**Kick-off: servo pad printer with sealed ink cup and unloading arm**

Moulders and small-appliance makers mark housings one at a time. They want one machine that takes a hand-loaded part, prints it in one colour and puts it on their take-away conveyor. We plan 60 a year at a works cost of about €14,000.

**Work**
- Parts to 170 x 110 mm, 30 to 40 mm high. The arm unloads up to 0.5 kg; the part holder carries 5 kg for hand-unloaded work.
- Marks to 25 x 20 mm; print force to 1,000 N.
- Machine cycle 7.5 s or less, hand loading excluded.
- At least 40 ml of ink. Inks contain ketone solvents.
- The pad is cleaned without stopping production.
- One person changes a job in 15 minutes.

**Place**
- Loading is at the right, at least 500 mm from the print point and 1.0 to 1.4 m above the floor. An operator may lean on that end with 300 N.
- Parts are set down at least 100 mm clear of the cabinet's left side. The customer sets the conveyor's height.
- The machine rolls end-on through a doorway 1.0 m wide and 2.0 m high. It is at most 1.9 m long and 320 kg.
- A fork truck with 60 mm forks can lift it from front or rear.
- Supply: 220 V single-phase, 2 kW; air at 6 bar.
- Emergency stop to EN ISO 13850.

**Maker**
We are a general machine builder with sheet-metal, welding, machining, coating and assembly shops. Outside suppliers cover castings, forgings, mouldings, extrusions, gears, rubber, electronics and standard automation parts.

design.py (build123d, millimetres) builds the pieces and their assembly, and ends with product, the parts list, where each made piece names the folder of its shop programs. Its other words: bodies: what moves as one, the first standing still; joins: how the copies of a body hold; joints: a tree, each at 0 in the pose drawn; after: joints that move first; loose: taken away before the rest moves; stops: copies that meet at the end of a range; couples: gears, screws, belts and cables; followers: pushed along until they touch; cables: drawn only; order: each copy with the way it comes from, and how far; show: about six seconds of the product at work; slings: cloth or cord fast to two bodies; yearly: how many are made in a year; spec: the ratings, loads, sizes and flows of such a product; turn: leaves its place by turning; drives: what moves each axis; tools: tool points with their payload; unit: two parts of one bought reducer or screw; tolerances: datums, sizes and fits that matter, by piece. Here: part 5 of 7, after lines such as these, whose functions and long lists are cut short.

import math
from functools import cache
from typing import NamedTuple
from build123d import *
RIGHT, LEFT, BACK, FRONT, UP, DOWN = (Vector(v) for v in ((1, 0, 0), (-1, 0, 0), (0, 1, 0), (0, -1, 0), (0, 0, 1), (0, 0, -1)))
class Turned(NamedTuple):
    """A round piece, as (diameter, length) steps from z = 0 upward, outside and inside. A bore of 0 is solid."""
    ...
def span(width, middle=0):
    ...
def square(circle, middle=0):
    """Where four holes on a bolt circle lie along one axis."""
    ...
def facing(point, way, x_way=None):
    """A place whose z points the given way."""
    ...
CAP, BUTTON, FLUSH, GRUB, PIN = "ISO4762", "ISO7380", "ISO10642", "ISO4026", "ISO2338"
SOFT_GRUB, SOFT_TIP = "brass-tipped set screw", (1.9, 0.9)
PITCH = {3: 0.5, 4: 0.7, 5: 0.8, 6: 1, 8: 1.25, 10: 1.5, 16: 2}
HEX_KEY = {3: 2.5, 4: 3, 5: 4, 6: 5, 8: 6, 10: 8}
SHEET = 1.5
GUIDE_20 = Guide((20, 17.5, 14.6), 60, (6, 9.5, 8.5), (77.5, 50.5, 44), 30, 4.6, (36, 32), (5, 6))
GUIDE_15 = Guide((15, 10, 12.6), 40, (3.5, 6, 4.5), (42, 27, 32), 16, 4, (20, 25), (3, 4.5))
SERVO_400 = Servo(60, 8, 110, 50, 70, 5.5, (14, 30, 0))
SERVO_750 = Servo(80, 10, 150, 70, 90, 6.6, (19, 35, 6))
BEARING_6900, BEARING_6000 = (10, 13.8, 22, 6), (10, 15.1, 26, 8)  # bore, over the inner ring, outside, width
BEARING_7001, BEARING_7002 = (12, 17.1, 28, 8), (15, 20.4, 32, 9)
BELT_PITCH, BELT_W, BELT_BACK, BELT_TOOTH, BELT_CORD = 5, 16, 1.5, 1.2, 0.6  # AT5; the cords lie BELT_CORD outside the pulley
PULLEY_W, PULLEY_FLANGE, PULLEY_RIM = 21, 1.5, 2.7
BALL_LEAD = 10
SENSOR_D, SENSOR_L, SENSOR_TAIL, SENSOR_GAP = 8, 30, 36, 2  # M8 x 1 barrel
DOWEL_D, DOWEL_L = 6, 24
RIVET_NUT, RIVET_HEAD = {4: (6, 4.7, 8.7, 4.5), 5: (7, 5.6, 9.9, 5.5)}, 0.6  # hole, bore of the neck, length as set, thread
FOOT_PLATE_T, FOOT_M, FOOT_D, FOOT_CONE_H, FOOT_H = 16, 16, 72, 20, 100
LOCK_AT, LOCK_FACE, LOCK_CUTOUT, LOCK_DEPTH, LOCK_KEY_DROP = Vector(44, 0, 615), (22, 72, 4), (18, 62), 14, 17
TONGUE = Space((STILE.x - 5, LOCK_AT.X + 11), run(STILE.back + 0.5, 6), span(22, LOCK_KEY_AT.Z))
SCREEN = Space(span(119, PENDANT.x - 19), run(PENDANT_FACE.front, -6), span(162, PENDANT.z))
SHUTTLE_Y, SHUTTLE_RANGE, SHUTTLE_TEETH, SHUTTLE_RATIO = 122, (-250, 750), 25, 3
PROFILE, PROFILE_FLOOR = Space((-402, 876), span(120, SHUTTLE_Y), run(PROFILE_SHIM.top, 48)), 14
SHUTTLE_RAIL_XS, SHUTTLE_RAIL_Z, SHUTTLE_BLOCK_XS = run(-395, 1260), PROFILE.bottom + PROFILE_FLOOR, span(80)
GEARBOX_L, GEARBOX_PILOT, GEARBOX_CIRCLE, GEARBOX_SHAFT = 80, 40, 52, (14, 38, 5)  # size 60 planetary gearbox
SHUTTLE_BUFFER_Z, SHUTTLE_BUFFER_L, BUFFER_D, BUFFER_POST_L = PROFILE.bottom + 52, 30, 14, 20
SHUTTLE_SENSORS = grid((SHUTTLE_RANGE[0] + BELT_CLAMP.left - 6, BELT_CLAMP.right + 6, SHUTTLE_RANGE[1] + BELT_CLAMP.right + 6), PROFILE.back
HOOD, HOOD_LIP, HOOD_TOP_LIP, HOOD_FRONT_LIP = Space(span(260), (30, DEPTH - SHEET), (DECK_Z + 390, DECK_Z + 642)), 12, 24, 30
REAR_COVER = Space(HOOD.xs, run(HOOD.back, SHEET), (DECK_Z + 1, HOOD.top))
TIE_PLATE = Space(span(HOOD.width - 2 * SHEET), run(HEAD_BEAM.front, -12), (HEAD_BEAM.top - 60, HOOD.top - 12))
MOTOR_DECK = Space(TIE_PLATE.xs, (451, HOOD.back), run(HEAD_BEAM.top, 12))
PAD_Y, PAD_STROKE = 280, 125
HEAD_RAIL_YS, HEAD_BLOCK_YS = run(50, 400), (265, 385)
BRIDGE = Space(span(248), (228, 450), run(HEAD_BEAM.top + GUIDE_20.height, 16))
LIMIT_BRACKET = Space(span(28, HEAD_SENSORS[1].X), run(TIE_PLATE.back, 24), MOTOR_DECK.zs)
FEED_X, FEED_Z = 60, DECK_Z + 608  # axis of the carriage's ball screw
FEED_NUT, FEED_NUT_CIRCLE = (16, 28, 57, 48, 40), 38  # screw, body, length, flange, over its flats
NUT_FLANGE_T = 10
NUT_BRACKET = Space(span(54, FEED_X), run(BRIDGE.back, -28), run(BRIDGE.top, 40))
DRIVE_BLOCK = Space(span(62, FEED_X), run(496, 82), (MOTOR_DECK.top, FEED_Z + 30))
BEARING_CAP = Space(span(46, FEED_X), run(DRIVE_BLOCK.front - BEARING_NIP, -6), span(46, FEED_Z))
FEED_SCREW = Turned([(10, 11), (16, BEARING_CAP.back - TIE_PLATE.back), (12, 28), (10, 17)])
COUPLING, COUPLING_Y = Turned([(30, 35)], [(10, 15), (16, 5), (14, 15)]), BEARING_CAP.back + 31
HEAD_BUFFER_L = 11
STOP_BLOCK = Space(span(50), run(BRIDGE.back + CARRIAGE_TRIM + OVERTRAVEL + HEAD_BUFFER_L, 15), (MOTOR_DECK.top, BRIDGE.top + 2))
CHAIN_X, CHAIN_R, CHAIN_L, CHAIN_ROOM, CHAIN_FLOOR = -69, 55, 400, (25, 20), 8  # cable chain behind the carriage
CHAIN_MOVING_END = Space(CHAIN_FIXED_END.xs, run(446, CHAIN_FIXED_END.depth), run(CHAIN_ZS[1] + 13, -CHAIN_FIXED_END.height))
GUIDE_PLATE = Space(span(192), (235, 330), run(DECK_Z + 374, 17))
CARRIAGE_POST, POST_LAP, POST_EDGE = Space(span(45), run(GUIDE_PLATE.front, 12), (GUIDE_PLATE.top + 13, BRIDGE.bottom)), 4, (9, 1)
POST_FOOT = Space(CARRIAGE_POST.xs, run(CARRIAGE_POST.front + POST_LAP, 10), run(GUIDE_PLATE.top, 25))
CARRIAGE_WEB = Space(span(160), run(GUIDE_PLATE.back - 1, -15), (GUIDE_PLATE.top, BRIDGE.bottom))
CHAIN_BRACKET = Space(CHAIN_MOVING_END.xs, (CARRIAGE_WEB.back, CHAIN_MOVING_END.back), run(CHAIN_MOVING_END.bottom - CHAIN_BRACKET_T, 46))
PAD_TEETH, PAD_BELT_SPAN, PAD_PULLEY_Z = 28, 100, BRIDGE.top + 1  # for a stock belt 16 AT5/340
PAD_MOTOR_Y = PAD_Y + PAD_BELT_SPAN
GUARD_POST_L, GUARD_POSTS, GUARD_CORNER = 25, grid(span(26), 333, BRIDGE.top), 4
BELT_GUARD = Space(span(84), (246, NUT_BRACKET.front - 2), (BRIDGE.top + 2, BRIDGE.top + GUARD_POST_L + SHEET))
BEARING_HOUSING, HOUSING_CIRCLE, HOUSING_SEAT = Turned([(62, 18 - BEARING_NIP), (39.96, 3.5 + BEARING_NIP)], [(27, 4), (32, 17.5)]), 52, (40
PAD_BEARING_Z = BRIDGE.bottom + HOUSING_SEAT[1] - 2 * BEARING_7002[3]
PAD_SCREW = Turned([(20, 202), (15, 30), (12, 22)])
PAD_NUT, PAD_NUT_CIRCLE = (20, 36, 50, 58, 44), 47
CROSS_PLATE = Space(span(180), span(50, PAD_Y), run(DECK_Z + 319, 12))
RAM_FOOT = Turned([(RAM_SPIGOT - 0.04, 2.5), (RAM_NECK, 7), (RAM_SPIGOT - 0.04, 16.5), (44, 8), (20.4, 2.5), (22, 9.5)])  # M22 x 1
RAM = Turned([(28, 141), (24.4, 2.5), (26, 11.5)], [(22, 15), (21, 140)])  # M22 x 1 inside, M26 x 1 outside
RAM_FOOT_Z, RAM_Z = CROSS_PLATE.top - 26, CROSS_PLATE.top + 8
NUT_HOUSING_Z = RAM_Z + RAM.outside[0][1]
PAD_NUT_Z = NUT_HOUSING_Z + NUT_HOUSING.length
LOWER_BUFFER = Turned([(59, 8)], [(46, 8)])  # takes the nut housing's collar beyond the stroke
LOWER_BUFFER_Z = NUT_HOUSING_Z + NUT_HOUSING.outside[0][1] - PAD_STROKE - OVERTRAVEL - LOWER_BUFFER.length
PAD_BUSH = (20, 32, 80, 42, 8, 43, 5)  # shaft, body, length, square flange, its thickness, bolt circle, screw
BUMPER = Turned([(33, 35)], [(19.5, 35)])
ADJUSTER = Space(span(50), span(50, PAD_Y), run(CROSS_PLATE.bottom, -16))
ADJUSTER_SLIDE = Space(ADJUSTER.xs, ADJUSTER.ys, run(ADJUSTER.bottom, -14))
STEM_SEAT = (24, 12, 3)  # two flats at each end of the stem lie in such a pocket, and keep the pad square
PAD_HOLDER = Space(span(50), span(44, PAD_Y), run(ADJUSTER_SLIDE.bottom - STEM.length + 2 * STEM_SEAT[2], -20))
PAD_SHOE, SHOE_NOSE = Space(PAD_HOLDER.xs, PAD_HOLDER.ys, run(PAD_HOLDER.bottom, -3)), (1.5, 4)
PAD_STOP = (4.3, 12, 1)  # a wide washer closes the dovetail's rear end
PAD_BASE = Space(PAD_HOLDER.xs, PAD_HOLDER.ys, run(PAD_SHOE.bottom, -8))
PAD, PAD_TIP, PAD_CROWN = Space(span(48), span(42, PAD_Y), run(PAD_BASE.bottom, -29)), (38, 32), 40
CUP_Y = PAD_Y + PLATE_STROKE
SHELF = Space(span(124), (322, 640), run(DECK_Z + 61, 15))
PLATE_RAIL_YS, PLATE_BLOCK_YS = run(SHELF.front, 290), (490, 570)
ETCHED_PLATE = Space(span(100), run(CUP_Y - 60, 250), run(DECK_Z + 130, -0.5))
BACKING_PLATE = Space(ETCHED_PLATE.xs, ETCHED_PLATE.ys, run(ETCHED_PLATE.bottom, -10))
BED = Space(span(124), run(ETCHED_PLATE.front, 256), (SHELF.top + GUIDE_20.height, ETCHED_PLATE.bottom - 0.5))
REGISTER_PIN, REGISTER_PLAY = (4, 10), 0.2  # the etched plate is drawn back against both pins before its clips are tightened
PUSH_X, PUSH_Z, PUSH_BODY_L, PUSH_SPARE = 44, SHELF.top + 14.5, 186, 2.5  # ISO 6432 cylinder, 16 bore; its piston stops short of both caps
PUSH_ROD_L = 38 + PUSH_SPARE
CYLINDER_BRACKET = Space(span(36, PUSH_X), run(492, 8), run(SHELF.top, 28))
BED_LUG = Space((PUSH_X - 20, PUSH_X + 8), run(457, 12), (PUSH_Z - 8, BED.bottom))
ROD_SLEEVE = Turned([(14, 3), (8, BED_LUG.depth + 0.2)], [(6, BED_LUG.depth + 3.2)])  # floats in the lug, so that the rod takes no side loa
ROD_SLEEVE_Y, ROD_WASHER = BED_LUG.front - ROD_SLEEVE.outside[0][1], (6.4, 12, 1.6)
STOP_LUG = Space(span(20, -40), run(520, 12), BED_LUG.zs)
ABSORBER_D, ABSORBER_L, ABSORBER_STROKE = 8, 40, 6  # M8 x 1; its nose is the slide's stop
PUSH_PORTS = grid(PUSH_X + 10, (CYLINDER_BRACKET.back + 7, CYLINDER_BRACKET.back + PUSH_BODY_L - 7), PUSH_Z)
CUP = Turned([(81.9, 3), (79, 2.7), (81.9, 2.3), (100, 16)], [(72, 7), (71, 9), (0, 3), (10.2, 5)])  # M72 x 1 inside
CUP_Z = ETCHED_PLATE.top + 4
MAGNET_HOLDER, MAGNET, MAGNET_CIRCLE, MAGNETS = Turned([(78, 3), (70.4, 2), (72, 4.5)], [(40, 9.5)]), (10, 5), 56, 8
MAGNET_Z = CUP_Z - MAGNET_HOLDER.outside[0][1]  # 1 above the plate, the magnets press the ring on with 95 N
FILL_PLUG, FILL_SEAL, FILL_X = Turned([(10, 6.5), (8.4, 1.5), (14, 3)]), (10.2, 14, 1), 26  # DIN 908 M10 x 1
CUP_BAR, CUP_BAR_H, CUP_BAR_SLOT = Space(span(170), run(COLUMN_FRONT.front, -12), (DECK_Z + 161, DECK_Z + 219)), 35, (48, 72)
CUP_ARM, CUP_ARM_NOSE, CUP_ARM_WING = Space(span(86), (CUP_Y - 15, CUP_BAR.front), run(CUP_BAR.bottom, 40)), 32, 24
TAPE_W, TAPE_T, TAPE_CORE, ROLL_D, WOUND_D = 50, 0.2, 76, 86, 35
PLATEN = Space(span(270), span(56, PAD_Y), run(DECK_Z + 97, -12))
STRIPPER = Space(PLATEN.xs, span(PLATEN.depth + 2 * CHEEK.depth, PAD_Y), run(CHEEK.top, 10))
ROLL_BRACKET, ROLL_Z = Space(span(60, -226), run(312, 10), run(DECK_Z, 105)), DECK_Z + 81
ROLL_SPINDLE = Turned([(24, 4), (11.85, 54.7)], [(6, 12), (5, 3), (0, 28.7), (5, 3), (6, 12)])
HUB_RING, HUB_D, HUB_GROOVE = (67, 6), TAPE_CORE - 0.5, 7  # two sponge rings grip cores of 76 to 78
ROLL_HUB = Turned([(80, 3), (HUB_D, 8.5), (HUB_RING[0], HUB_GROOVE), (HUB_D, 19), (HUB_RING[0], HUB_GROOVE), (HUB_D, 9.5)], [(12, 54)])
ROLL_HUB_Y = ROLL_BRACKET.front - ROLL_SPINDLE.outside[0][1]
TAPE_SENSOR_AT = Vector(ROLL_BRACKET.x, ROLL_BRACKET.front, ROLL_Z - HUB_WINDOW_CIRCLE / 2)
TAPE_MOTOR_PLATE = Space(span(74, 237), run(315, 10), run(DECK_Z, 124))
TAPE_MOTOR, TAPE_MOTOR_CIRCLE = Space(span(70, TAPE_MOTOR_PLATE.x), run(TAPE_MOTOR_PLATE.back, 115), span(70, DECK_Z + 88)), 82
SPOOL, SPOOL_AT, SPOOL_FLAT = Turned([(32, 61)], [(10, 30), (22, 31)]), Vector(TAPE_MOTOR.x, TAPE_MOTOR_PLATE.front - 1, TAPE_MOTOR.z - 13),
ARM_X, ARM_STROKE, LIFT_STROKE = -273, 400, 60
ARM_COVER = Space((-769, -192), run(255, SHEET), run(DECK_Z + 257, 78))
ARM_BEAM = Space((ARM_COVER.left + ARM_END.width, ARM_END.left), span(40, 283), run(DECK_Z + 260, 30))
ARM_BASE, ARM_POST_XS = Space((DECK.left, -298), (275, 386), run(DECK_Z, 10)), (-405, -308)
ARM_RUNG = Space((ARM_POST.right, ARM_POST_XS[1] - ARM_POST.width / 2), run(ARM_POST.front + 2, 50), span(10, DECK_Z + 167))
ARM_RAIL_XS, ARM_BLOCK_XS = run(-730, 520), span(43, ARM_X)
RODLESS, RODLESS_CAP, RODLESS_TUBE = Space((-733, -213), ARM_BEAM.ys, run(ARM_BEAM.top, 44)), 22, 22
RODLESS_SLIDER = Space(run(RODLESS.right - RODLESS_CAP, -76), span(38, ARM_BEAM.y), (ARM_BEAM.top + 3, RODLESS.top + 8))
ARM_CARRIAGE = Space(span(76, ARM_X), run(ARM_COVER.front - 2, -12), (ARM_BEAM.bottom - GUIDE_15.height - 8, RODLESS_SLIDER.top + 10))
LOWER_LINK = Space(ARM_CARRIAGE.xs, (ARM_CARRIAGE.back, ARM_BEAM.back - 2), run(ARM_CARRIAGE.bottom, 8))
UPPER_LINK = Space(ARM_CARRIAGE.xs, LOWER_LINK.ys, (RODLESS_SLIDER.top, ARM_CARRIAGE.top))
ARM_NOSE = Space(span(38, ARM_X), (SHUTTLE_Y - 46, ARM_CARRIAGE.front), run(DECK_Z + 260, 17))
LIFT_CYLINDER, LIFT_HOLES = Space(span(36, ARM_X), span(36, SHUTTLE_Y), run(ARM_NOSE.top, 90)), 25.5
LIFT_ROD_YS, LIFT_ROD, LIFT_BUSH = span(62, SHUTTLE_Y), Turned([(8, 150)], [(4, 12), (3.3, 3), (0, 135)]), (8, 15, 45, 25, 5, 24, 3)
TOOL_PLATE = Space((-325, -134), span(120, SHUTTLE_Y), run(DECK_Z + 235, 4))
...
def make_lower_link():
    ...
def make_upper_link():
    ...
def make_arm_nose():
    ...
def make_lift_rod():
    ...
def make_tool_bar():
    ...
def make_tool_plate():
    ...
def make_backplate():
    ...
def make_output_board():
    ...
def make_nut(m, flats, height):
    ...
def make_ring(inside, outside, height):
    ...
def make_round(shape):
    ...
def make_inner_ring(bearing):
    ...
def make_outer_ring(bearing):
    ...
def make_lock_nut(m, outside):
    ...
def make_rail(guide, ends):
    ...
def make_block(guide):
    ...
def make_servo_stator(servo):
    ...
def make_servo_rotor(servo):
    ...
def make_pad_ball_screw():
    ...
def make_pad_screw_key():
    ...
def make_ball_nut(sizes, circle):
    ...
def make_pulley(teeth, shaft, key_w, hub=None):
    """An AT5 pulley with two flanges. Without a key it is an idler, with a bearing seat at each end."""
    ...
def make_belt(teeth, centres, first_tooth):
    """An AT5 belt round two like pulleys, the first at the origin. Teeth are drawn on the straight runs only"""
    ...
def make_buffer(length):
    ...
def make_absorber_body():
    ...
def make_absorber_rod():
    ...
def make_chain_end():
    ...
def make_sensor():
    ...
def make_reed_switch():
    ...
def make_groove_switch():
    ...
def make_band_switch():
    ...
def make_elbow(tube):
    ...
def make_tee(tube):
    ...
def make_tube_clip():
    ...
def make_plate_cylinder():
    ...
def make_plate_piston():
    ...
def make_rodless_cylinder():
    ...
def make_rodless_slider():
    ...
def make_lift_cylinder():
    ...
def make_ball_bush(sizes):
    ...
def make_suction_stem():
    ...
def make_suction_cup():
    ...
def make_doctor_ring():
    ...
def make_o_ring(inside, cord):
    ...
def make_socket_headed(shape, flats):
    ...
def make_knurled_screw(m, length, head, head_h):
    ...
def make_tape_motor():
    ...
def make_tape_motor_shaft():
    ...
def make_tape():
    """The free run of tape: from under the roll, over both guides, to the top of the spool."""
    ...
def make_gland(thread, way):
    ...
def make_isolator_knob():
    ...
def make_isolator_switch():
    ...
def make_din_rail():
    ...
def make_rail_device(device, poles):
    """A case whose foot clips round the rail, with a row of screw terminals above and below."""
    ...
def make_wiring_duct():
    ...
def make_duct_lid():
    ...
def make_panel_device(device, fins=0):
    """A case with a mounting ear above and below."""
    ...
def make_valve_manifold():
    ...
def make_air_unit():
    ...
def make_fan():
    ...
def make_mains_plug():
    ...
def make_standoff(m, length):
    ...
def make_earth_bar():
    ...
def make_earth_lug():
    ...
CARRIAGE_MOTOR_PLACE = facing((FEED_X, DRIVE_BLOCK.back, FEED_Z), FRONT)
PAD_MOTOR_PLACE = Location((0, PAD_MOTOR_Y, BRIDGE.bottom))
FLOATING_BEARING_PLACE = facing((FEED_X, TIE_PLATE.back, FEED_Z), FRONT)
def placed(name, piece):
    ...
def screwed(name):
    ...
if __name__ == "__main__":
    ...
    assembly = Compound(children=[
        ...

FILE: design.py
        MOTOR_DECK.place * make_motor_deck(),  # Motor deck-1
        DRIVE_BLOCK.place * make_drive_block(),  # Drive block-1
        BEARING_CAP.place * make_bearing_cap(),  # Bearing cap-1
        STOP_BLOCK.place * make_stop_block(),  # Stop block-1
        LIMIT_BRACKET.place * make_limit_bracket(),  # Limit bracket-1
        HOOD.place * make_hood(),  # Hood-1
        HOOD.place * make_left_hood_side(),  # Left hood side-1
        HOOD.place * make_right_hood_side(),  # Right hood side-1
        REAR_COVER.place * make_rear_cover(),  # Rear cover-1
        *placed("Head rail", make_rail(GUIDE_20, HEAD_RAIL_YS)),  # Head rail
        *placed("Head block", make_block(GUIDE_20)),  # Head block
        *placed("Head buffer", make_buffer(HEAD_BUFFER_L)),  # Head buffer
        facing((FEED_X, TIE_PLATE.back - FEED_SCREW.outside[0][1], FEED_Z), BACK) * make_round(FEED_SCREW),  # Carriage ball screw-1
        facing((FEED_X, NUT_BRACKET.back, FEED_Z), BACK) * make_ball_nut(FEED_NUT, FEED_NUT_CIRCLE),  # Carriage ball nut-1
        *placed("Feed bearing inner ring", make_inner_ring(BEARING_7001)),  # Feed bearing inner ring
        *placed("Feed bearing outer ring", make_outer_ring(BEARING_7001)),  # Feed bearing outer ring
        FLOATING_BEARING_PLACE * make_inner_ring(BEARING_6000),  # Floating bearing inner ring-1
        FLOATING_BEARING_PLACE * make_outer_ring(BEARING_6000),  # Floating bearing outer ring-1
        facing((FEED_X, BEARING_CAP.back + 2 * BEARING_7001[3], FEED_Z), BACK) * make_lock_nut(12, 21),  # Feed lock nut-1
        facing((FEED_X, COUPLING_Y, FEED_Z), BACK) * make_round(COUPLING),  # Coupling-1
        CARRIAGE_MOTOR_PLACE * make_servo_stator(SERVO_400),  # Carriage motor stator-1
        CARRIAGE_MOTOR_PLACE * make_servo_rotor(SERVO_400),  # Carriage motor rotor-1
        BRIDGE.place * make_bridge(),  # Bridge-1
        CHAIN_BRACKET.place * make_chain_bracket(),  # Chain bracket-1
        *placed("Chain end", make_chain_end()),  # Chain end
        BELT_GUARD.place * make_belt_guard(),  # Belt guard-1
        *placed("Guard post", make_standoff(4, GUARD_POST_L)),  # Guard post
        NUT_BRACKET.place * make_nut_bracket(),  # Nut bracket-1
        CARRIAGE_POST.place * make_carriage_post(),  # Carriage post-1
        POST_FOOT.place * make_post_foot(),  # Post foot-1
        CARRIAGE_WEB.place * make_carriage_web(),  # Carriage web-1
        GUIDE_PLATE.place * make_guide_plate(),  # Guide plate-1
        Location((0, PAD_Y, LOWER_BUFFER_Z)) * make_round(LOWER_BUFFER),  # Lower pad buffer-1
        *placed("Pad ball bush", make_ball_bush(PAD_BUSH)),  # Pad ball bush
        Location((0, PAD_Y, PAD_BEARING_Z - BEARING_HOUSING.inside[0][1])) * make_bearing_housing(),  # Bearing housing-1
        *placed("Pad bearing inner ring", make_inner_ring(BEARING_7002)),  # Pad bearing inner ring
        *placed("Pad bearing outer ring", make_outer_ring(BEARING_7002)),  # Pad bearing outer ring
        Location((0, PAD_Y, PAD_BEARING_Z - PAD_SCREW.outside[0][1])) * make_pad_ball_screw(),  # Pad ball screw-1
        Location((0, PAD_Y, PAD_BEARING_Z - PAD_SCREW.outside[0][1])) * make_pad_screw_key(),  # Pad screw key-1
        Location((0, PAD_Y, PAD_BEARING_Z + 2 * BEARING_7002[3])) * make_lock_nut(15, 25),  # Pad lock nut-1
        Location((0, PAD_Y, PAD_PULLEY_Z + PULLEY_W / 2)) * make_pulley(PAD_TEETH, PAD_SCREW.outside[-1][0], 4),  # Screw pulley-1
        Location((0, PAD_MOTOR_Y, PAD_PULLEY_Z + PULLEY_W / 2)) * make_pulley(PAD_TEETH, *SERVO_750.shaft[::2]),  # Motor pulley-1
        facing((0, PAD_Y, PAD_PULLEY_Z + (PULLEY_W - BELT_W) / 2), UP, BACK) * make_belt(PAD_TEETH, PAD_BELT_SPAN, 1.5 * BELT_PITCH),  # Pad belt-1
        PAD_MOTOR_PLACE * make_servo_stator(SERVO_750),  # Pad motor stator-1
        PAD_MOTOR_PLACE * make_servo_rotor(SERVO_750),  # Pad motor rotor-1
        *placed("Pad motor nut", make_nut(6, 10, 5.2)),  # Pad motor nut
        Location((0, PAD_Y, PAD_NUT_Z)) * make_ball_nut(PAD_NUT, PAD_NUT_CIRCLE),  # Pad ball nut-1

        Location((0, PAD_Y, NUT_HOUSING_Z)) * make_nut_housing(),  # Nut housing-1
        Location((0, PAD_Y, RAM_Z)) * make_ram(),  # Ram-1
        Location((0, PAD_Y, RAM_FOOT_Z)) * make_ram_foot(),  # Ram foot-1
        *placed("Guide rod", make_guide_rod()),  # Guide rod
        *placed("Pad bumper", make_round(BUMPER)),  # Pad bumper
        CROSS_PLATE.place * make_cross_plate(),  # Cross plate-1
        ADJUSTER.place * make_adjuster_body(),  # Adjuster body-1
        ADJUSTER_SLIDE.place * make_adjuster_slide(),  # Adjuster slide-1
        Location((0, PAD_Y, PAD_HOLDER.top - STEM_SEAT[2])) * make_pad_stem(),  # Pad stem-1
        PAD_HOLDER.place * make_pad_holder(),  # Pad holder-1
        facing(SCREWS["Pad stop screw"].entries[0][0], BACK) * make_ring(*PAD_STOP),  # Pad stop washer-1
        PAD_SHOE.place * make_pad_shoe(),  # Pad shoe-1
        PAD_BASE.place * make_pad_base(),  # Pad base-1
        Location((0, PAD_Y, PAD.top)) * make_pad_inner_layer(),  # Pad inner layer-1
        Location((0, PAD_Y, PAD.top)) * make_pad(),  # Pad-1
        SHELF.place * make_shelf(),  # Shelf-1
        *placed("Shelf leg", make_shelf_leg()),  # Shelf leg
        facing((0, sum(PLATE_RAIL_YS) / 2, SHELF.top), UP, BACK) * make_rail(GUIDE_20, PLATE_RAIL_YS),  # Plate rail-1
        *placed("Plate block", make_block(GUIDE_20)),  # Plate block
        BED.place * make_plate_bed(),  # Plate bed-1
        BED_LUG.place * make_bed_lug(),  # Bed lug-1
        CYLINDER_BRACKET.place * make_cylinder_bracket(),  # Cylinder bracket-1
        facing((PUSH_X, CYLINDER_BRACKET.back, PUSH_Z), FRONT) * make_plate_cylinder(),  # Plate cylinder-1
        facing((PUSH_X, CYLINDER_BRACKET.back, PUSH_Z), FRONT) * make_plate_piston(),  # Plate piston rod-1
        facing((PUSH_X, CYLINDER_BRACKET.front, PUSH_Z), FRONT) * make_nut(16, 24, 8),  # Cylinder nut-1
        facing((PUSH_X, ROD_SLEEVE_Y, PUSH_Z), BACK) * make_round(ROD_SLEEVE),  # Rod sleeve-1
        *placed("Rod washer", make_ring(*ROD_WASHER)),  # Rod washer
        facing((PUSH_X, ROD_SLEEVE_Y + ROD_SLEEVE.length + ROD_WASHER[2], PUSH_Z), BACK) * make_nut(6, 10, 3),  # Piston rod nut-1
        STOP_LUG.place * make_stop_lug(),  # Stop lug-1
        *placed("Absorber post", make_absorber_post()),  # Absorber post
        *placed("Absorber body", make_absorber_body()),  # Absorber body
        *placed("Absorber rod", make_absorber_rod()),  # Absorber rod
        Location(PLATE_STOP_AT) * make_round(Turned([(DOWEL_D, PLATE_STOP_L)])),  # Plate stop pin-1
        *placed("Register pin", make_round(Turned([REGISTER_PIN]))),  # Register pin
        BACKING_PLATE.place * make_backing_plate(),  # Backing plate-1
        ETCHED_PLATE.place * make_etched_plate(),  # Etched plate-1
        *placed("Plate clip", make_plate_clip()),  # Plate clip
        *placed("Plate clamping screw", make_socket_headed(PLATE_SPINDLE, HEX_KEY[5])),  # Plate clamping screw
        *placed("Thumb screw", make_knurled_screw(*THUMB_SCREW)),  # Thumb screw
        Location((0, CUP_Y, CUP_Z)) * make_ink_cup(),  # Ink cup-1
        Location((0, CUP_Y, ETCHED_PLATE.top)) * make_doctor_ring(),  # Doctor ring-1
        Location((0, CUP_Y, CUP_Z + CUP.outside[0][1] + CUP.outside[1][1] / 2)) * make_o_ring(CUP.outside[1][0], 2),  # Ring seal-1
        Location((0, CUP_Y, MAGNET_Z)) * make_magnet_holder(),  # Magnet holder-1
        *placed("Magnet", make_round(Turned([MAGNET]))),  # Magnet
        Location((FILL_X, CUP_Y, CUP_Z + CUP.length - 7)) * make_socket_headed(FILL_PLUG, 5),  # Fill plug-1
        Location((FILL_X, CUP_Y, CUP_Z + CUP.length)) * make_ring(*FILL_SEAL),  # Fill seal-1
        *placed("Cup pin", make_cup_pin()),  # Cup pin
        CUP_BAR.place * make_cup_bar(),  # Cup bar-1
        CUP_ARM.place * make_cup_arm(),  # Cup arm-1
        *placed("Throttle elbow", make_elbow(6)),  # Throttle elbow
        *placed("Lift elbow", make_elbow(4)),  # Lift elbow
        *placed("Reed switch", make_reed_switch()),  # Reed switch
        *placed("Groove switch", make_groove_switch()),  # Groove switch
        *placed("Band switch", make_band_switch()),  # Band switch
        PLATEN.place * make_platen(),  # Platen-1
        *placed("Platen cheek", make_platen_cheek()),  # Platen cheek
        STRIPPER.place * make_stripper_plate(),  # Stripper plate-1
        *placed("Tape guide", make_tape_guide()),  # Tape guide
        ROLL_BRACKET.place * make_roll_bracket(),  # Roll bracket-1
        facing((ROLL_BRACKET.x, ROLL_BRACKET.front, ROLL_Z), FRONT) * make_roll_spindle(),  # Roll spindle-1
        facing((ROLL_BRACKET.x, ROLL_HUB_Y, ROLL_Z), FRONT) * make_roll_hub(),  # Roll hub-1
        *placed("Hub ring", make_o_ring(*HUB_RING)),  # Hub ring
        facing((ROLL_BRACKET.x, PAD_Y + TAPE_W / 2, ROLL_Z), FRONT) * make_ring(TAPE_CORE, ROLL_D, TAPE_W),  # Tape roll-1
        facing((ROLL_BRACKET.x, ROLL_HUB_Y - ROLL_HUB.length, ROLL_Z), FRONT) * make_ring(13, 24, 0.5),  # Drag washer-1
        facing((ROLL_BRACKET.x, ROLL_BRACKET.front - ROLL_SPINDLE.length, ROLL_Z), FRONT) * make_knurled_screw(6, 10, 40, 14),  # Roll knob-1
        facing(TAPE_SENSOR_AT, BACK) * make_sensor(),  # Tape sensor-1
        TAPE_MOTOR_PLATE.place * make_tape_motor_plate(),  # Tape motor plate-1
        TAPE_MOTOR.place * make_tape_motor(),  # Tape motor-1
        facing(SPOOL_AT, FRONT) * make_tape_motor_shaft(),  # Tape motor shaft-1
        facing(SPOOL_AT, FRONT) * make_spool(),  # Spool-1
        facing((SPOOL_AT.X, PAD_Y + TAPE_W / 2, SPOOL_AT.Z), FRONT) * make_ring(SPOOL.d, WOUND_D, TAPE_W),  # Wound tape-1
        Location((0, PAD_Y, PLATEN.top)) * make_tape(),  # Tape-1
        ARM_BASE.place * make_arm_base(),  # Arm base-1
        *placed("Arm post", make_arm_post()),  # Arm post
        ARM_RUNG.place * make_arm_rung(),  # Arm rung-1
        ARM_BEAM.place * make_arm_beam(),  # Arm beam-1
        *placed("Arm end plate", make_arm_end_plate()),  # Arm end plate
        ARM_COVER.place * make_arm_cover(),  # Arm cover-1
        LOOP_TRAY.place * make_loop_tray(),  # Loop tray-1
        facing((sum(ARM_RAIL_XS) / 2, ARM_BEAM.y, ARM_BEAM.bottom), DOWN) * make_rail(GUIDE_15, ARM_RAIL_XS),  # Arm rail-1
        *placed("Arm block", make_block(GUIDE_15)),  # Arm block
        RODLESS.place * make_rodless_cylinder(),  # Traverse cylinder-1
        RODLESS_SLIDER.place * make_rodless_slider(),  # Traverse slider-1
        ARM_CARRIAGE.place * make_arm_carriage_plate(),  # Arm carriage plate-1
        LOWER_LINK.place * make_lower_link(),  # Lower link-1
        UPPER_LINK.place * make_upper_link(),  # Upper link-1
        ARM_NOSE.place * make_arm_nose(),  # Arm nose-1
        LIFT_CYLINDER.place * make_lift_cylinder(),  # Lift cylinder-1
        Location((ARM_X, SHUTTLE_Y, TOOL_BAR.top)) * make_round(PISTON_ROD),  # Lift piston rod-1
        Location((ARM_X, SHUTTLE_Y, STROKE_NUT_Z)) * make_round(STROKE_NUT),  # Stroke nut-1
        Location((ARM_X, SHUTTLE_Y, STROKE_NUT_Z + STROKE_NUT.length)) * make_nut(8, 13, 4),  # Stroke lock nut-1
        Location((ARM_X, SHUTTLE_Y, TOOL_BAR.top + PISTON_ROD.length - ROD_CAP.inside[0][1])) * make_round(ROD_CAP),  # Rod cap-1
        *placed("Lift ball bush", make_ball_bush(LIFT_BUSH)),  # Lift ball bush
        *placed("Lift rod", make_lift_rod()),  # Lift rod
        TOOL_BAR.place * make_tool_bar(),  # Tool bar-1
        TOOL_PLATE.place * make_tool_plate(),  # Tool plate-1
        *placed("Suction stem", make_suction_stem()),  # Suction stem
        *placed("Stem nut", make_nut(6, 10, 3)),  # Stem nut
        *placed("Suction cup", make_suction_cup()),  # Suction cup
        *placed("Vacuum tee", make_tee(6)),  # Vacuum tee
        facing(TEES[2], *TEE_WAYS[2]) * make_tee(4),  # Feed tee-1
        *placed("Tube clip", make_tube_clip()),  # Tube clip
        BACKPLATE.place * make_backplate(),  # Backplate-1
        DIN_RAIL.place * make_din_rail(),  # DIN rail-1
        *placed("Wiring duct", make_wiring_duct()),  # Wiring duct
        *placed("Duct lid", make_duct_lid()),  # Duct lid
        BREAKER.place * make_rail_device(BREAKER, 2),  # Circuit breaker-1
        CONTACTOR.place * make_rail_device(CONTACTOR, 5),  # Contactor-1
        SAFETY_RELAY.place * make_rail_device(SAFETY_RELAY, 3),  # Safety relay-1
        SUPPLY.place * make_rail_device(SUPPLY, 6),  # Power supply-1
        PLC.place * make_rail_device(PLC, 21),  # PLC-1
        TERMINALS.place * make_rail_device(TERMINALS, 18),  # Terminal row-1
        *placed("Servo driver", make_panel_device(DRIVER, fins=11)),  # Servo driver
        LINE_FILTER.place * make_panel_device(LINE_FILTER),  # Line filter-1
        EJECTOR.place * make_panel_device(EJECTOR),  # Vacuum ejector-1
        DUMP_VALVE.place * make_panel_device(DUMP_VALVE),  # Dump valve-1
        EARTH_BAR.place * make_earth_bar(),  # Earth bar-1
        MANIFOLD.place * make_valve_manifold(),  # Valve manifold-1
        AIR_UNIT.place * make_air_unit(),  # Filter regulator-1
        facing((BOARD.x, BOARD.back, BOARD.z), FRONT) * make_output_board(),  # Output board-1
        *placed("Board standoff", make_standoff(3, STANDOFF_L)),  # Board standoff
        *placed("Earth washer", make_ring(5.3, 10, LOCK_WASHER_T)),  # Earth washer
        *placed("Earth lug", make_earth_lug()),  # Earth lug
        *placed("Earth nut", make_nut(5, 8, 4.7)),  # Earth nut
        FAN.place * make_fan(),  # Cabinet fan-1
        facing(ISOLATOR_AT, RIGHT) * make_isolator_knob(),  # Isolator knob-1
        facing(ISOLATOR_AT, RIGHT) * make_isolator_switch(),  # Isolator switch-1
        facing(PLUG_AT, BACK) * make_mains_plug(),  # Mains plug-1
        facing(CORD_GLAND_AT, RIGHT) * make_gland(16, 9.2),  # Cord gland-1
        facing(CORD_GLAND_AT + LEFT * SHEET, LEFT) * make_nut(16, 22, 5),  # Cord gland nut-1
        *screwed("Castor screw"),  # Castor screw
        *screwed("Outer castor screw"),  # Outer castor screw
        *screwed("Floor screw"),  # Floor screw
        *screwed("Side panel screw"),  # Side panel screw
        *screwed("Catch screw"),  # Catch screw
        *screwed("Door pivot screw"),  # Door pivot screw
        *screwed("Bolt screw"),  # Bolt screw
        *screwed("Stay screw"),  # Stay screw
        *screwed("Lock screw"),  # Lock screw
        *screwed("Tongue screw"),  # Tongue screw
        *screwed("Hook screw"),  # Hook screw
        *screwed("Handle screw"),  # Handle screw
        *screwed("Pendant screw"),  # Pendant screw
        *screwed("Screen screw"),  # Screen screw
        *screwed("Profile screw"),  # Profile screw
        *screwed("Shuttle rail screw"),  # Shuttle rail screw
        *screwed("Profile end screw"),  # Profile end screw
        *screwed("Drive plate screw"),  # Drive plate screw
        *screwed("Drive cap screw"),  # Drive cap screw
        *screwed("Drive guard screw"),  # Drive guard screw
        *screwed("Gearbox screw"),  # Gearbox screw
        *screwed("Shuttle motor screw"),  # Shuttle motor screw
        *screwed("Belt tension screw"),  # Belt tension screw
        *screwed("Slider screw"),  # Slider screw
        *screwed("Belt clamp screw"),  # Belt clamp screw
        *screwed("Shuttle cover screw"),  # Shuttle cover screw
        *screwed("Table screw"),  # Table screw
        *screwed("Nest screw"),  # Nest screw
        *screwed("Column screw"),  # Column screw
        *screwed("Head beam screw"),  # Head beam screw
        *screwed("Head rail screw"),  # Head rail screw
        *screwed("Tie plate screw"),  # Tie plate screw
        *screwed("Motor deck screw"),  # Motor deck screw
        *screwed("Drive block screw"),  # Drive block screw
        *screwed("Stop block screw"),  # Stop block screw
        *screwed("Limit bracket screw"),  # Limit bracket screw
        *screwed("Bearing cap screw"),  # Bearing cap screw
        *screwed("Carriage motor screw"),  # Carriage motor screw
        *screwed("Carriage nut screw"),  # Carriage nut screw
        *screwed("Nut bracket screw"),  # Nut bracket screw
        *screwed("Hood screw"),  # Hood screw
        *screwed("Hood top screw"),  # Hood top screw
        *screwed("Bridge screw"),  # Bridge screw
        *screwed("Home flag screw"),  # Home flag screw
        *screwed("Chain screw"),  # Chain screw
        *screwed("Belt guard screw"),  # Belt guard screw
        *screwed("Web top screw"),  # Web top screw
        *screwed("Web foot screw"),  # Web foot screw
        *screwed("Post screw"),  # Post screw
        *screwed("Bearing housing screw"),  # Bearing housing screw
        *screwed("Pad motor screw"),  # Pad motor screw
        *screwed("Pad nut screw"),  # Pad nut screw
        *screwed("Pad bush screw"),  # Pad bush screw
        *screwed("Guide rod screw"),  # Guide rod screw
        *screwed("Ram foot screw"),  # Ram foot screw
        *screwed("Stem top screw"),  # Stem top screw
        *screwed("Stem foot screw"),  # Stem foot screw
        *screwed("Pad stop screw"),  # Pad stop screw
        *screwed("Pad base screw"),  # Pad base screw
        *screwed("Shelf leg screw"),  # Shelf leg screw
        *screwed("Shelf screw"),  # Shelf screw
        *screwed("Plate rail screw"),  # Plate rail screw
        *screwed("Bed screw"),  # Bed screw
        *screwed("Bed lug screw"),  # Bed lug screw
        *screwed("Cylinder bracket screw"),  # Cylinder bracket screw
        *screwed("Plate clip screw"),  # Plate clip screw
        *screwed("Cup bar screw"),  # Cup bar screw
        *screwed("Cup arm screw"),  # Cup arm screw
        *screwed("Platen screw"),  # Platen screw
        *screwed("Tape guide screw"),  # Tape guide screw
        *screwed("Cheek screw"),  # Cheek screw
        *screwed("Stripper screw"),  # Stripper screw
        *screwed("Tape bracket screw"),  # Tape bracket screw
        *screwed("Roll spindle screw"),  # Roll spindle screw
        *screwed("Tape motor screw"),  # Tape motor screw
        *screwed("Arm base screw"),  # Arm base screw
        *screwed("Arm post screw"),  # Arm post screw
        *screwed("Arm rung screw"),  # Arm rung screw
        *screwed("Arm beam screw"),  # Arm beam screw
        *screwed("Arm end screw"),  # Arm end screw
        *screwed("Arm cover screw"),  # Arm cover screw
        *screwed("Arm rail screw"),  # Arm rail screw
        *screwed("Traverse cylinder screw"),  # Traverse cylinder screw
        *screwed("Lower link screw"),  # Lower link screw
        *screwed("Upper link screw"),  # Upper link screw
        *screwed("Arm carriage screw"),  # Arm carriage screw
        *screwed("Arm nose screw"),  # Arm nose screw
        *screwed("Lift cylinder screw"),  # Lift cylinder screw
        *screwed("Lift bush screw"),  # Lift bush screw
        *screwed("Lift rod screw"),  # Lift rod screw
        *screwed("Piston rod screw"),  # Piston rod screw
        *screwed("Reed switch screw"),  # Reed switch screw
        *screwed("Backplate screw"),  # Backplate screw
        *screwed("DIN rail screw"),  # DIN rail screw
        *screwed("Duct screw"),  # Duct screw
        *screwed("Driver screw"),  # Driver screw
        *screwed("Manifold screw"),  # Manifold screw
        *screwed("Earth bar screw"),  # Earth bar screw
        *screwed("Earth screw"),  # Earth screw
        *screwed("Door earth screw"),  # Door earth screw
        *screwed("Panel earth screw"),  # Panel earth screw
        *screwed("Board screw"),  # Board screw
        *screwed("Air unit screw"),  # Air unit screw
        *screwed("Fan screw"),  # Fan screw
        *screwed("Isolator screw"),  # Isolator screw
        *screwed("Swivel set screw"),  # Swivel set screw
        *screwed("Adjuster set screw"),  # Adjuster set screw
        *screwed("Spool set screw"),  # Spool set screw
        *screwed("Ram set screw"),  # Ram set screw
        *screwed("Nut housing set screw"),  # Nut housing set screw
        *screwed("Tension lock screw"),  # Tension lock screw
        *screwed("Pulley set screw"),  # Pulley set screw
        *screwed("Register screw"),  # Register screw
    ])


# ================================================================ pieces
GREY, DOOR_BLUE, BLUE = "#72828f paint", "#05a3e0 paint", "#1689cf paint"
STEEL, SHEET_STEEL, GALVANISED, ALUMINIUM, EXTRUDED = "mild steel S235", "steel DC01", "galvanised steel DX51D", "aluminium 6061-T6", "aluminium 6063-T6"
STAINLESS, ACETAL = "stainless steel 303", "acetal (POM)"


def made(material, finish, *names, **more):
    return {name: {"folder": name.lower().replace(" ", "_"), "material": material, "finish": finish, **more} for name in names}


def bought(what, finish, grams, *threads, **more):
    return {"bought": what, "finish": finish, "grams": grams, **({"threads": list(threads)} if threads else {}), **more}


def thread(male, d, pitch, z0, z1, x=0, y=0):
    return {"male": male, "d": d, "pitch": pitch, "from": [x, y, z0], "to": [x, y, z1]}


def port(point, way, m=5, depth=5, pitch=None):
    return {"male": False, "d": m, "pitch": pitch or PITCH[m], "from": list(point), "to": list(point + way * depth)}


def taps_of(piece, name):
    screws = SCREWS[name]
    return [port(mouth - piece.at, way, screws.m, screws.length - screws.grip + 1) for way, _, _, mouths in crossing(piece, screws, 0, 1) for mouth in mouths]


def four_taps(m, xs, ys, z0, z1):
    return [thread(False, m, PITCH[m], z0, z1, x, y) for x in xs for y in ys]


def linear_guide(name, guide, ends):
    length = ends[1] - ends[0]
    size, per_metre, block = ("20, standard", 2210, 300) if guide is GUIDE_20 else ("miniature 15, standard", 1060, 59)
    what = f"profile rail and carriage {size}, {length:.0f} long, {17.8 if guide is GUIDE_20 else 4.61} kN"
    taps = four_taps(guide.thread[0], span(guide.pattern[0]), span(guide.pattern[1]), guide.height, guide.height - guide.thread[1])
    return {f"{name} rail": bought(what, "ground steel", round(per_metre * length / 1000), material="bearing steel"), f"{name} block": bought(what, "dark grey steel", block, *taps, material="bearing steel")}


def standoff(m, length, grams):
    return bought(f"hexagon standoff M{m} x {length}, male and female, steel", "zinc steel", grams, thread(True, m, PITCH[m], -2 * m, 0), thread(False, m, PITCH[m], length - 2 * m, length))


def bearing(name, what, grams):
    return {f"{name} bearing inner ring": bought(what, "steel", round(0.3 * grams)), f"{name} bearing outer ring": bought(what, "steel", round(0.7 * grams))}


MOTOR_400 = "AC servo motor 60 frame, 220 V 400 W, 1.27 N m, 3000 rpm, 17-bit encoder"
MOTOR_750 = "AC servo motor 80 frame, 220 V 750 W, 2.39 N m, 3000 rpm, absolute encoder, 24 V spring brake 3.2 N m"
GEARBOX = "planetary gearbox size 60, ratio 3, 18 N m, sealed bearings, clamp hub"
FEED_SET, PAD_SET = "ball screw and nut 16 x 10, thread 449 long, 10.8 kN", "ball screw and nut 20 x 10, thread 202 long, preloaded, 11 kN"
PUSH_CYLINDER = "round air cylinder 16 x 130, ISO 6432, magnetic piston, 121 N at 6 bar"
ABSORBER = "hydraulic shock absorber M8 x 1, stroke 6, 3 J, with return spring and positive stop"
RODLESS_CYLINDER = "rodless air cylinder 20 x 400, magnetically coupled, cushioned ends, 188 N at 6 bar"
COMPACT_CYLINDER = "compact air cylinder 20 x 60, through rod with stroke nut, magnetic piston, 158 N at 6 bar"
GEAR_MOTOR = "gear motor 70 frame, 24 V 10 W, 30 rpm, 1.5 N m, with Hall encoder"
CLEANING_TAPE, TOUCH_SCREEN, DOOR_LOCK = "adhesive pad cleaning tape 50 wide, 76 core", "touch screen HMI, 24 V 6 W", "flush cabinet lock 72 x 22, quarter turn"
STOP_BUTTON, SELECTOR = "emergency stop button 22 mm, 32 mm head, twist release, 2 NC", "selector head 22 mm, two positions"
GREEN_BUTTON, YELLOW_BUTTON = "flush push head 22 mm, green", "flush push head 22 mm, yellow"
CASTOR, CONDUIT_GLAND, CORD_GLAND, ISOLATOR = "swivel castor, polyurethane 50 x 22, plate 60 x 60, 100 kg", "conduit gland M25 x 1.5", "cable gland M16 x 1.5", "rotary isolator switch 230 V 25 A, 2-pole, four-hole mounting"
SHOOT_BOLT, LEAD_GLAND = "shoot bolt 6, throw 12, with a detent at both ends", "cable gland M25 x 1.5 with a split multi-hole insert"
BUTTON_NECK, BUTTON_NUT = thread(True, 22, 1.5, -12, 0), thread(False, 22, 1.5, -12.5, -2)

PIECES = {
    **made(STEEL, GREY, "Left post", "Right post", "Rear post", "Lintel", "Sill", "Rear sill", "Cross tube", "Keel", "Backplate tube", "Upper side tube", "Lower side tube",
           "Outrigger side tube", "Outrigger", "Outrigger cap", "Deck", "Foot plate", "Castor bar", "Column front", "Column side", "Column top", "Column foot", "Pendant hook"),
    **made(STEEL, DOOR_BLUE, "Door rail", "Door stile"),
    **made(STEEL, "blackened steel", "Head beam", "Stop lug", "Chain bracket"),
    **made(STEEL, "zinc steel", "Lock tongue", "Belt clamp"),
    **made(SHEET_STEEL, GREY, "Hood", "Left hood side", "Right hood side", "Rear cover", "Floor panel"),
    **made(SHEET_STEEL, DOOR_BLUE, "Left door", "Right door", "Left panel", "Right panel", "Rear panel"),
    **made(SHEET_STEEL, "#2a9fdc paint", "Arm cover"),
    **made(GALVANISED, "zinc steel", "Belt guard", "Loop tray"),
    **made(EXTRUDED, "aluminium", "Shuttle cover"),
    **made(EXTRUDED, "aluminium", "Shuttle profile", threads=[port(point - PROFILE.at, FRONT, SENSOR_D, 5, 1) for point in SHUTTLE_SENSORS]),
    **made(ALUMINIUM, BLUE, "Roll bracket", threads=[port(TAPE_SENSOR_AT - ROLL_BRACKET.at, BACK, SENSOR_D, ROLL_BRACKET.depth, 1)]),
    **made(ALUMINIUM, "aluminium", "Idler end plate", "Drive end plate", "Gearbox plate", "Idler fork", "Slider", "Motor deck", "Drive block", "Bearing cap", "Stop block",
           "Nut bracket", "Carriage post", "Adjuster body", "Adjuster slide", "Pad holder", "Pad shoe", "Shelf", "Plate bed", "Bed lug", "Cylinder bracket", "Platen"),
    **made(ALUMINIUM, "black anodised", "Drive cap", "Tie plate", "Bridge", "Carriage web", "Post foot", "Shelf leg"),
    **made(ALUMINIUM, BLUE, "Table", "Guide plate", "Cross plate", "Cup bar", "Platen cheek", "Stripper plate", "Tape motor plate", "Arm base", "Arm post", "Arm rung", "Arm beam",
           "Arm end plate", "Arm carriage plate", "Lower link", "Upper link", "Arm nose", "Tool bar", "Tool plate"),
    **made(ALUMINIUM, "#9ea9bd paint", "Drive front plate", "Pendant box"),
    **made(ALUMINIUM, "#b5b4b0 paint", "Pendant face"),
    **made(ALUMINIUM, "aluminium", "Cup arm", "Drive guard", "Backplate", "Pulley plate", "Limit bracket", "Absorber post"),
    **made(ALUMINIUM, "aluminium", "Ink cup", threads=[thread(False, 10, 1, CUP.length - 8, CUP.length, FILL_X), thread(False, 72, 1, 0, CUP.inside[0][1])]),
    **made(ALUMINIUM, "aluminium", "Magnet holder", threads=[thread(True, 72, 1, 5, MAGNET_HOLDER.length)]),
    **made("steel C45", "blackened steel", "Bearing housing"),
    **made("steel C45", "blackened steel", "Nut housing", threads=[thread(False, 26, 1, 0, 15)]),
    **made("steel C45", "blackened steel", "Ram", threads=[thread(False, 22, 1, 0, 15), thread(True, 26, 1, RAM.length - 11.5, RAM.length)]),
    **made("steel C45", "blackened steel", "Ram foot", threads=[thread(True, 22, 1, RAM_FOOT.length - 9.5, RAM_FOOT.length)]),
    **made("steel C45", "ground steel", "Backing plate"),
    **made("hardened shaft steel", "ground steel", "Guide rod", "Lift rod"),
    **made("spring steel", "bright steel", "Etched plate"),
    **made("stainless steel 304", "stainless steel", "Plate clip", "Profile shim"),
    **made(STAINLESS, "stainless steel", "Pad stem", "Cup pin", "Tape guide", "Roll spindle", "Spool", "Idler axle"),
    **made(ACETAL, "white plastic", "Nest"),
    **made(ACETAL, "black plastic", "Pendant handle", "Pendant rim"),
    **made(ACETAL, "#1689cf plastic", "Roll hub"),
    **made("phenolic laminate", "#7a5a48 plastic", "Pad base"),
    **made("silicone", "#8a4452 rubber", "Pad inner layer", "Pad"),
    **made("FR4", "green", "Output board"),

    **{name: {"bought": f"{s.standard} M{s.m}x{s.length}", "finish": "stainless steel" if s.standard == BUTTON else "blackened steel"} for name, s in SCREWS.items()},
    **{name: bought(f"{SOFT_GRUB} M{s.m} x {s.length}", "blackened steel", 0.8, thread(True, s.m, PITCH[s.m], SOFT_TIP[1] - s.length, 0)) for name, s in SCREWS.items() if s.standard == SOFT_GRUB},
    "Cylinder nut": {"bought": "ISO4035 M16x1.5"}, "Stroke lock nut": {"bought": "ISO4035 M8"},
    "Rod washer": {"bought": "ISO7089 M6"}, "Pad stop washer": {"bought": "ISO7093 M4"},
    "Head dowel": {"bought": f"{PIN} {DOWEL_D}x{HEAD_DOWELS.length}"}, "Plate stop pin": {"bought": f"{PIN} {DOWEL_D}x{PLATE_STOP_L}"}, "Register pin": {"bought": f"{PIN} {REGISTER_PIN[0]}x{REGISTER_PIN[1]}"},
    "Pad motor nut": {"bought": "ISO4032 M6"}, "Piston rod nut": {"bought": "ISO4035 M6"}, "Stem nut": {"bought": "ISO4035 M6"}, "Sensor nut": {"bought": "ISO4035 M8x1"},
    "Nest dowel": {"bought": f"ISO2338 {DOWEL_D}x{DOWEL_L}"},
    "Tongue washer": {"bought": "ISO7093 M4"}, "Earth nut": {"bought": "ISO4032 M5"}, "Magnet": {"bought": "MAGNET 10x5"}, "Ring seal": {"bought": "ORING 79x2", "material": "EPDM rubber"},
    "Hub ring": bought("ring of soft closed-cell EPDM sponge cord, 67 x 6", "black rubber", 2, material="foam"),
    **{f"Rivet nut M{m}": bought(f"blind rivet nut M{m}, small countersunk head, steel, for walls to 3", "zinc steel", grams, thread(False, m, PITCH[m], length - thread_l, length))
       for (m, (_, _, length, thread_l)), grams in zip(RIVET_NUT.items(), (1.1, 1.6))},
    "Fill plug": bought("screw plug DIN908 M10x1, stainless steel, hexagon socket 5", "stainless steel", 7, thread(True, 10, 1, 0, FILL_PLUG.outside[0][1])),
    "Fill seal": bought("flat sealing ring DIN 7603 10 x 14 x 1, PTFE", "white plastic", 0.2, material="PTFE"),
    "Drag washer": bought("wave spring 13 x 24, free height 2, 15 N", "blackened steel", 1, material="spring steel", flexible=True),
    "Earth washer": bought("toothed lock washer DIN 6798 A 5.3", "zinc steel", 0.2),
    "Idler shim": bought("ground steel spacer ring 10.1 x 14 x 4", "steel", 2.3),
    "Pad screw key": bought("parallel key DIN 6885 4 x 4 x 18", "steel", 2),

    "Door washer": bought("nylon washer 8.4 x 15 x 1.6", "white plastic", 0.2, material="PA6"),
    "Pivot sleeve": bought("steel spacer sleeve 5.3 x 8 x 6", "zinc steel", 1.3),
    "Bolt case": bought(SHOOT_BOLT, "zinc steel", 70), "Door bolt": bought(SHOOT_BOLT, "zinc steel", 15),
    **{f"{side} door stay": bought("braided HMPE cord lanyard 2 x 364, with two eyes, 3 kN", "grey plastic", 4, material="cord") for side in ("Left", "Right")},
    "Levelling foot": bought("levelling foot M16 x 60, plated steel base 72, 800 kg", "chrome", 330, thread(True, FOOT_M, 2, FOOT_CONE_H + 21, FOOT_H)),
    "Castor fork": bought(CASTOR, "zinc steel", 190), "Castor wheel": bought(CASTOR, "#6e1c14 plastic", 60),
    "Door catch": bought("magnetic door catch 44 x 16 x 11.5, 20 N", "black plastic", 16),
    "Lock body": bought(DOOR_LOCK, "chrome", 95, thread(False, 4, 0.7, -LOCK_DEPTH, 8 - LOCK_DEPTH, 0, 12)),
    "Lock barrel": bought(DOOR_LOCK, "dark grey steel", 14, thread(False, 4, 0.7, 0.2 - TONGUE.back, 7 - TONGUE.front)),
    "Lock clamp": bought("fixing bracket of the cabinet lock", "zinc steel", 16),
    "Touch screen": bought(TOUCH_SCREEN, "#a9b8c8 plastic", 380, *taps_of(SCREEN, "Screen screw")),
    "Screen foil": bought(TOUCH_SCREEN, "#22385a plastic", 5), "Screen glass": bought(TOUCH_SCREEN, "white plastic", 14),
    "Emergency stop body": bought(STOP_BUTTON, "#b0722c plastic", 10, BUTTON_NECK), "Emergency stop head": bought(STOP_BUTTON, "#9c1a2c plastic", 12),
    "Emergency stop contacts": bought(STOP_BUTTON, "grey plastic", 28, BUTTON_NUT),
    "Start bezel": bought(GREEN_BUTTON, "chrome", 18, BUTTON_NECK), "Start button": bought(GREEN_BUTTON, "#0c7a58 plastic", 2),
    "Reset bezel": bought(YELLOW_BUTTON, "chrome", 18, BUTTON_NECK), "Reset button": bought(YELLOW_BUTTON, "#c09a32 plastic", 2),
    "Selector bezel": bought(SELECTOR, "chrome", 18, BUTTON_NECK), "Selector knob": bought(SELECTOR, "#ff9a1e plastic", 3),
    "Button contacts": bought("switch contact block for a 22 mm head, 1 NO, 24 V", "grey plastic", 22, BUTTON_NUT),
    "Conduit gland": bought(CONDUIT_GLAND, "black plastic", 17, thread(True, 25, 1.5, -16, 0)), "Conduit gland nut": bought(CONDUIT_GLAND, "black plastic", 2, thread(False, 25, 1.5, 0, 5)),
    "Cord gland": bought(CORD_GLAND, "black plastic", 10, thread(True, 16, 1.5, -16, 0)), "Cord gland nut": bought(CORD_GLAND, "black plastic", 1.5, thread(False, 16, 1.5, 0, 5)),
    "Lead gland": bought(LEAD_GLAND, "black plastic", 22, thread(True, 25, 1.5, -16, 0)), "Lead gland nut": bought(LEAD_GLAND, "black plastic", 2, thread(False, 25, 1.5, 0, 5)),
    "Lead grommet": bought("split rubber strain relief grommet for four leads, hole 24", "black rubber", 5, material="rubber"),
    "Lead bush": bought("press-in nylon cable bush 24 x 19 x 42, flanged", "black plastic", 9, material="PA6"),
    "Chain end": bought(f"end bracket with strain relief, for a cable chain 20 x 25, radius {CHAIN_R}, {CHAIN_L} long", "black plastic", 18, *taps_of(CHAIN_MOVING_END, "Chain screw")),

    **linear_guide("Shuttle", GUIDE_20, SHUTTLE_RAIL_XS), **linear_guide("Head", GUIDE_20, HEAD_RAIL_YS),
    **linear_guide("Plate", GUIDE_20, PLATE_RAIL_YS), **linear_guide("Arm", GUIDE_15, ARM_RAIL_XS),
    **bearing("Idler", "BEARING 6900", 10), **bearing("Floating", "BEARING 6000", 19), **bearing("Pulley", "BEARING 6804", 18),
    **bearing("Feed", "angular contact ball bearing 7001, 12 x 28 x 8", 22), **bearing("Pad", "angular contact ball bearing 7002, 15 x 32 x 9", 32),
    "Shuttle motor stator": bought(MOTOR_400, "black paint", 950), "Shuttle motor rotor": bought(MOTOR_400, "steel", 350),
    "Carriage motor stator": bought(MOTOR_400, "black paint", 950), "Carriage motor rotor": bought(MOTOR_400, "steel", 350),
    "Pad motor stator": bought(MOTOR_750, "black paint", 2400), "Pad motor rotor": bought(MOTOR_750, "steel", 750),
    "Gearbox case": bought(GEARBOX, "aluminium", 620, *four_taps(5, square(GEARBOX_CIRCLE), square(GEARBOX_CIRCLE), 0, -10),
                           *four_taps(5, square(SERVO_400.circle), square(SERVO_400.circle), -GEARBOX_L, 10 - GEARBOX_L)),
    "Gearbox output": bought(GEARBOX, "steel", 280), "Gearbox input": bought(GEARBOX, "steel", 100),
    "Shuttle pulley": bought("timing pulley AT5, 25 teeth, 16 mm belt, bore 14, keyway, hub 20", "aluminium", 62, port(Vector(9, 0, 0), RIGHT, 4, 9)),
    "Idler pulley": bought("timing idler pulley AT5, 25 teeth, 16 mm belt, seats 22", "aluminium", 45),
    "Screw pulley": bought("timing pulley AT5, 28 teeth, 16 mm belt, bore 12, keyway", "aluminium", 75, port(Vector(8, 0, 0), RIGHT, 4, 12)),
    "Motor pulley": bought("timing pulley AT5, 28 teeth, 16 mm belt, bore 19, keyway", "aluminium", 65, port(Vector(11.5, 0, 0), RIGHT, 4, 8.5)),
    "Shuttle belt": bought("timing belt AT5, 16 wide, 2690 long, polyurethane with steel cords", "black rubber", 145, material="rubber", flexible=True),  # its two ends meet in the clamp; drawn endless
    "Pad belt": bought("timing belt AT5, 16 wide, endless, 340 long, polyurethane with steel cords", "black rubber", 18, material="rubber", flexible=True),
    "Carriage ball screw": bought(FEED_SET, "bright steel", 690, thread(True, 16, BALL_LEAD, 11, FEED_SCREW.length - 45), thread(True, 12, 1, FEED_SCREW.length - 30, FEED_SCREW.length - 17)),
    "Carriage ball nut": bought(FEED_SET, "grey steel", 241, thread(False, 16, BALL_LEAD, NUT_FLANGE_T - FEED_NUT[2], NUT_FLANGE_T)),
    "Pad ball screw": bought(PAD_SET, "bright steel", 500, thread(True, 20, BALL_LEAD, 0, PAD_SCREW.outside[0][1]), thread(True, 15, 1, PAD_SCREW.length - 35, PAD_SCREW.length - 22)),
    "Pad ball nut": bought(PAD_SET, "grey steel", 350, thread(False, 20, BALL_LEAD, NUT_FLANGE_T - PAD_NUT[2], NUT_FLANGE_T)),
    "Feed lock nut": bought("precision lock nut M12 x 1", "black steel", 12, thread(False, 12, 1, 0, 8)),
    "Pad lock nut": bought("precision lock nut M15 x 1", "black steel", 17, thread(False, 15, 1, 0, 8)),
    "Coupling": bought("flexible clamp coupling 30 x 35, bores 10 and 14, 7 N m", "aluminium", 55),
    "Shuttle buffer": bought("urethane buffer 14 x 30, stud M5", "black rubber", 7, thread(True, 5, 0.8, -8, 0), material="rubber"),
    "Buffer post": standoff(5, BUFFER_POST_L, 9), "Guard post": standoff(4, GUARD_POST_L, 8),
    "Cover glide": bought("ribbed press-in nylon glide 11 x 6.5", "white plastic", 0.7, material="PA6"),
    "Head buffer": bought("urethane buffer 14 x 11, stud M5", "black rubber", 4, thread(True, 5, 0.8, -8, 0), material="rubber"),
    "Lower pad buffer": bought("urethane buffer ring 59 x 46 x 8, 70 Shore A", "#b5a642 plastic", 10, material="TPU"),
    "Absorber body": bought(ABSORBER, "blackened steel", 12, thread(True, ABSORBER_D, 1, -ABSORBER_L, 0)), "Absorber rod": bought(ABSORBER, "chrome", 1.5),
    "Rod sleeve": bought("flanged sleeve nut M6 of a floating rod joint, neck 8 x 12.2", "zinc steel", 5, thread(False, 6, 1, 0, ROD_SLEEVE.length)),
    "Pad bumper": bought("urethane buffer sleeve 33 x 20 x 35", "#b5a642 plastic", 22, material="TPU"),
    "Proximity switch": bought("inductive proximity switch M8 x 1, 24 V, 4 mm", "nickel", 12, thread(True, SENSOR_D, 1, 0, SENSOR_L)),
    "Tape sensor": bought("diffuse optical sensor M8 x 1, 24 V", "nickel", 12, thread(True, SENSOR_D, 1, 0, SENSOR_L)),
    "Reed switch": bought("cylinder reed switch, 24 V", "black plastic", 2), "Band switch": bought("cylinder reed switch on a band clamp, 24 V", "black plastic", 4, flexible=True),
    "Groove switch": bought("cylinder reed switch for a 4 mm groove, with its clip and clamping screw, 24 V", "black plastic", 2),
    "Mains plug": bought("three-pin mains plug 250 V 16 A", "black plastic", 55),
    "Throttle elbow": bought("push-in elbow M5 for 6 mm tube, with one-way throttle, 10 bar", "nickel", 8, thread(True, 5, 0.8, -4, 0)),
    "Lift elbow": bought("push-in elbow M5 for 4 mm tube, with one-way throttle, 10 bar", "nickel", 7, thread(True, 5, 0.8, -4, 0)),
    "Vacuum tee": bought("push-in tee for 6 mm tube, with a 4 mm branch", "white plastic", 2),  # each hangs in its tubes
    "Feed tee": bought("push-in equal tee for 4 mm tube", "white plastic", 2),
    "Tube clip": bought("P-clip DIN 3016 for a 9 mm bundle, steel band 12 wide with EPDM lining, hole 5.3", "zinc steel", 6.2, material="zinc steel"),
    "Plate cylinder": bought(PUSH_CYLINDER, "aluminium", 95, thread(True, 16, 1.5, 0, 16), *[port(Vector(10, 0, CYLINDER_BRACKET.back - point.Y), LEFT) for point in PUSH_PORTS]),
    "Plate piston rod": bought(PUSH_CYLINDER, "chrome", 48, thread(True, 6, 1, PUSH_ROD_L - 17, PUSH_ROD_L)),
    "Traverse cylinder": bought(RODLESS_CYLINDER, "aluminium", 480, *taps_of(RODLESS, "Reed switch screw"), *[port(point - RODLESS.at, DOWN) for point in RODLESS_PORTS]),
    "Traverse slider": bought(RODLESS_CYLINDER, "aluminium", 300, *taps_of(RODLESS_SLIDER, "Upper link screw")),
    "Lift cylinder": bought(COMPACT_CYLINDER, "aluminium", 220, *taps_of(LIFT_CYLINDER, "Lift cylinder screw"), *[port(point - LIFT_CYLINDER.at, LEFT) for point in LIFT_PORTS]),
    "Lift piston rod": bought(COMPACT_CYLINDER, "chrome", 110, thread(False, 5, 0.8, 0, 12), thread(True, 8, 1.25, STROKE_NUT_Z - TOOL_BAR.top, PISTON_ROD.length - ROD_CAP.inside[0][1])),
    "Stroke nut": bought(COMPACT_CYLINDER, "chrome", 60, thread(False, 8, 1.25, STROKE_NUT.inside[0][1], STROKE_NUT.length)), "Rod cap": bought("soft vinyl end cap 8 x 14", "#1c2f8c plastic", 1, material="rubber"),
    "Pad ball bush": bought("linear ball bush 20 x 32 x 80, long, square flange, 1400 N", "ground steel", 260, material="bearing steel"),
    "Lift ball bush": bought("linear ball bush 8 x 15 x 45, long, square flange, 431 N", "ground steel", 43, material="bearing steel"),
    "Suction stem": bought("vacuum stem M6, M5 socket, nipple for 6 mm tube", "nickel", 11, thread(True, 6, 1, -15, 14), thread(False, 5, 0.8, -SUCKER_DROP, 6 - SUCKER_DROP)),
    "Suction cup": bought("bellows suction cup 15 mm, 1.5 folds, silicone, M5 male, 6 N", "translucent white", 3, thread(True, 5, 0.8, 0, 4.5), material="silicone"),
    "Doctor ring": bought("zirconia ceramic doctor ring 90 x 82 x 12", "white plastic", 66, material="ceramic"),
    "Thumb screw": bought("knurled thumb screw M5 x 20", "stainless steel", 14, thread(True, 5, 0.8, -20, 0)),
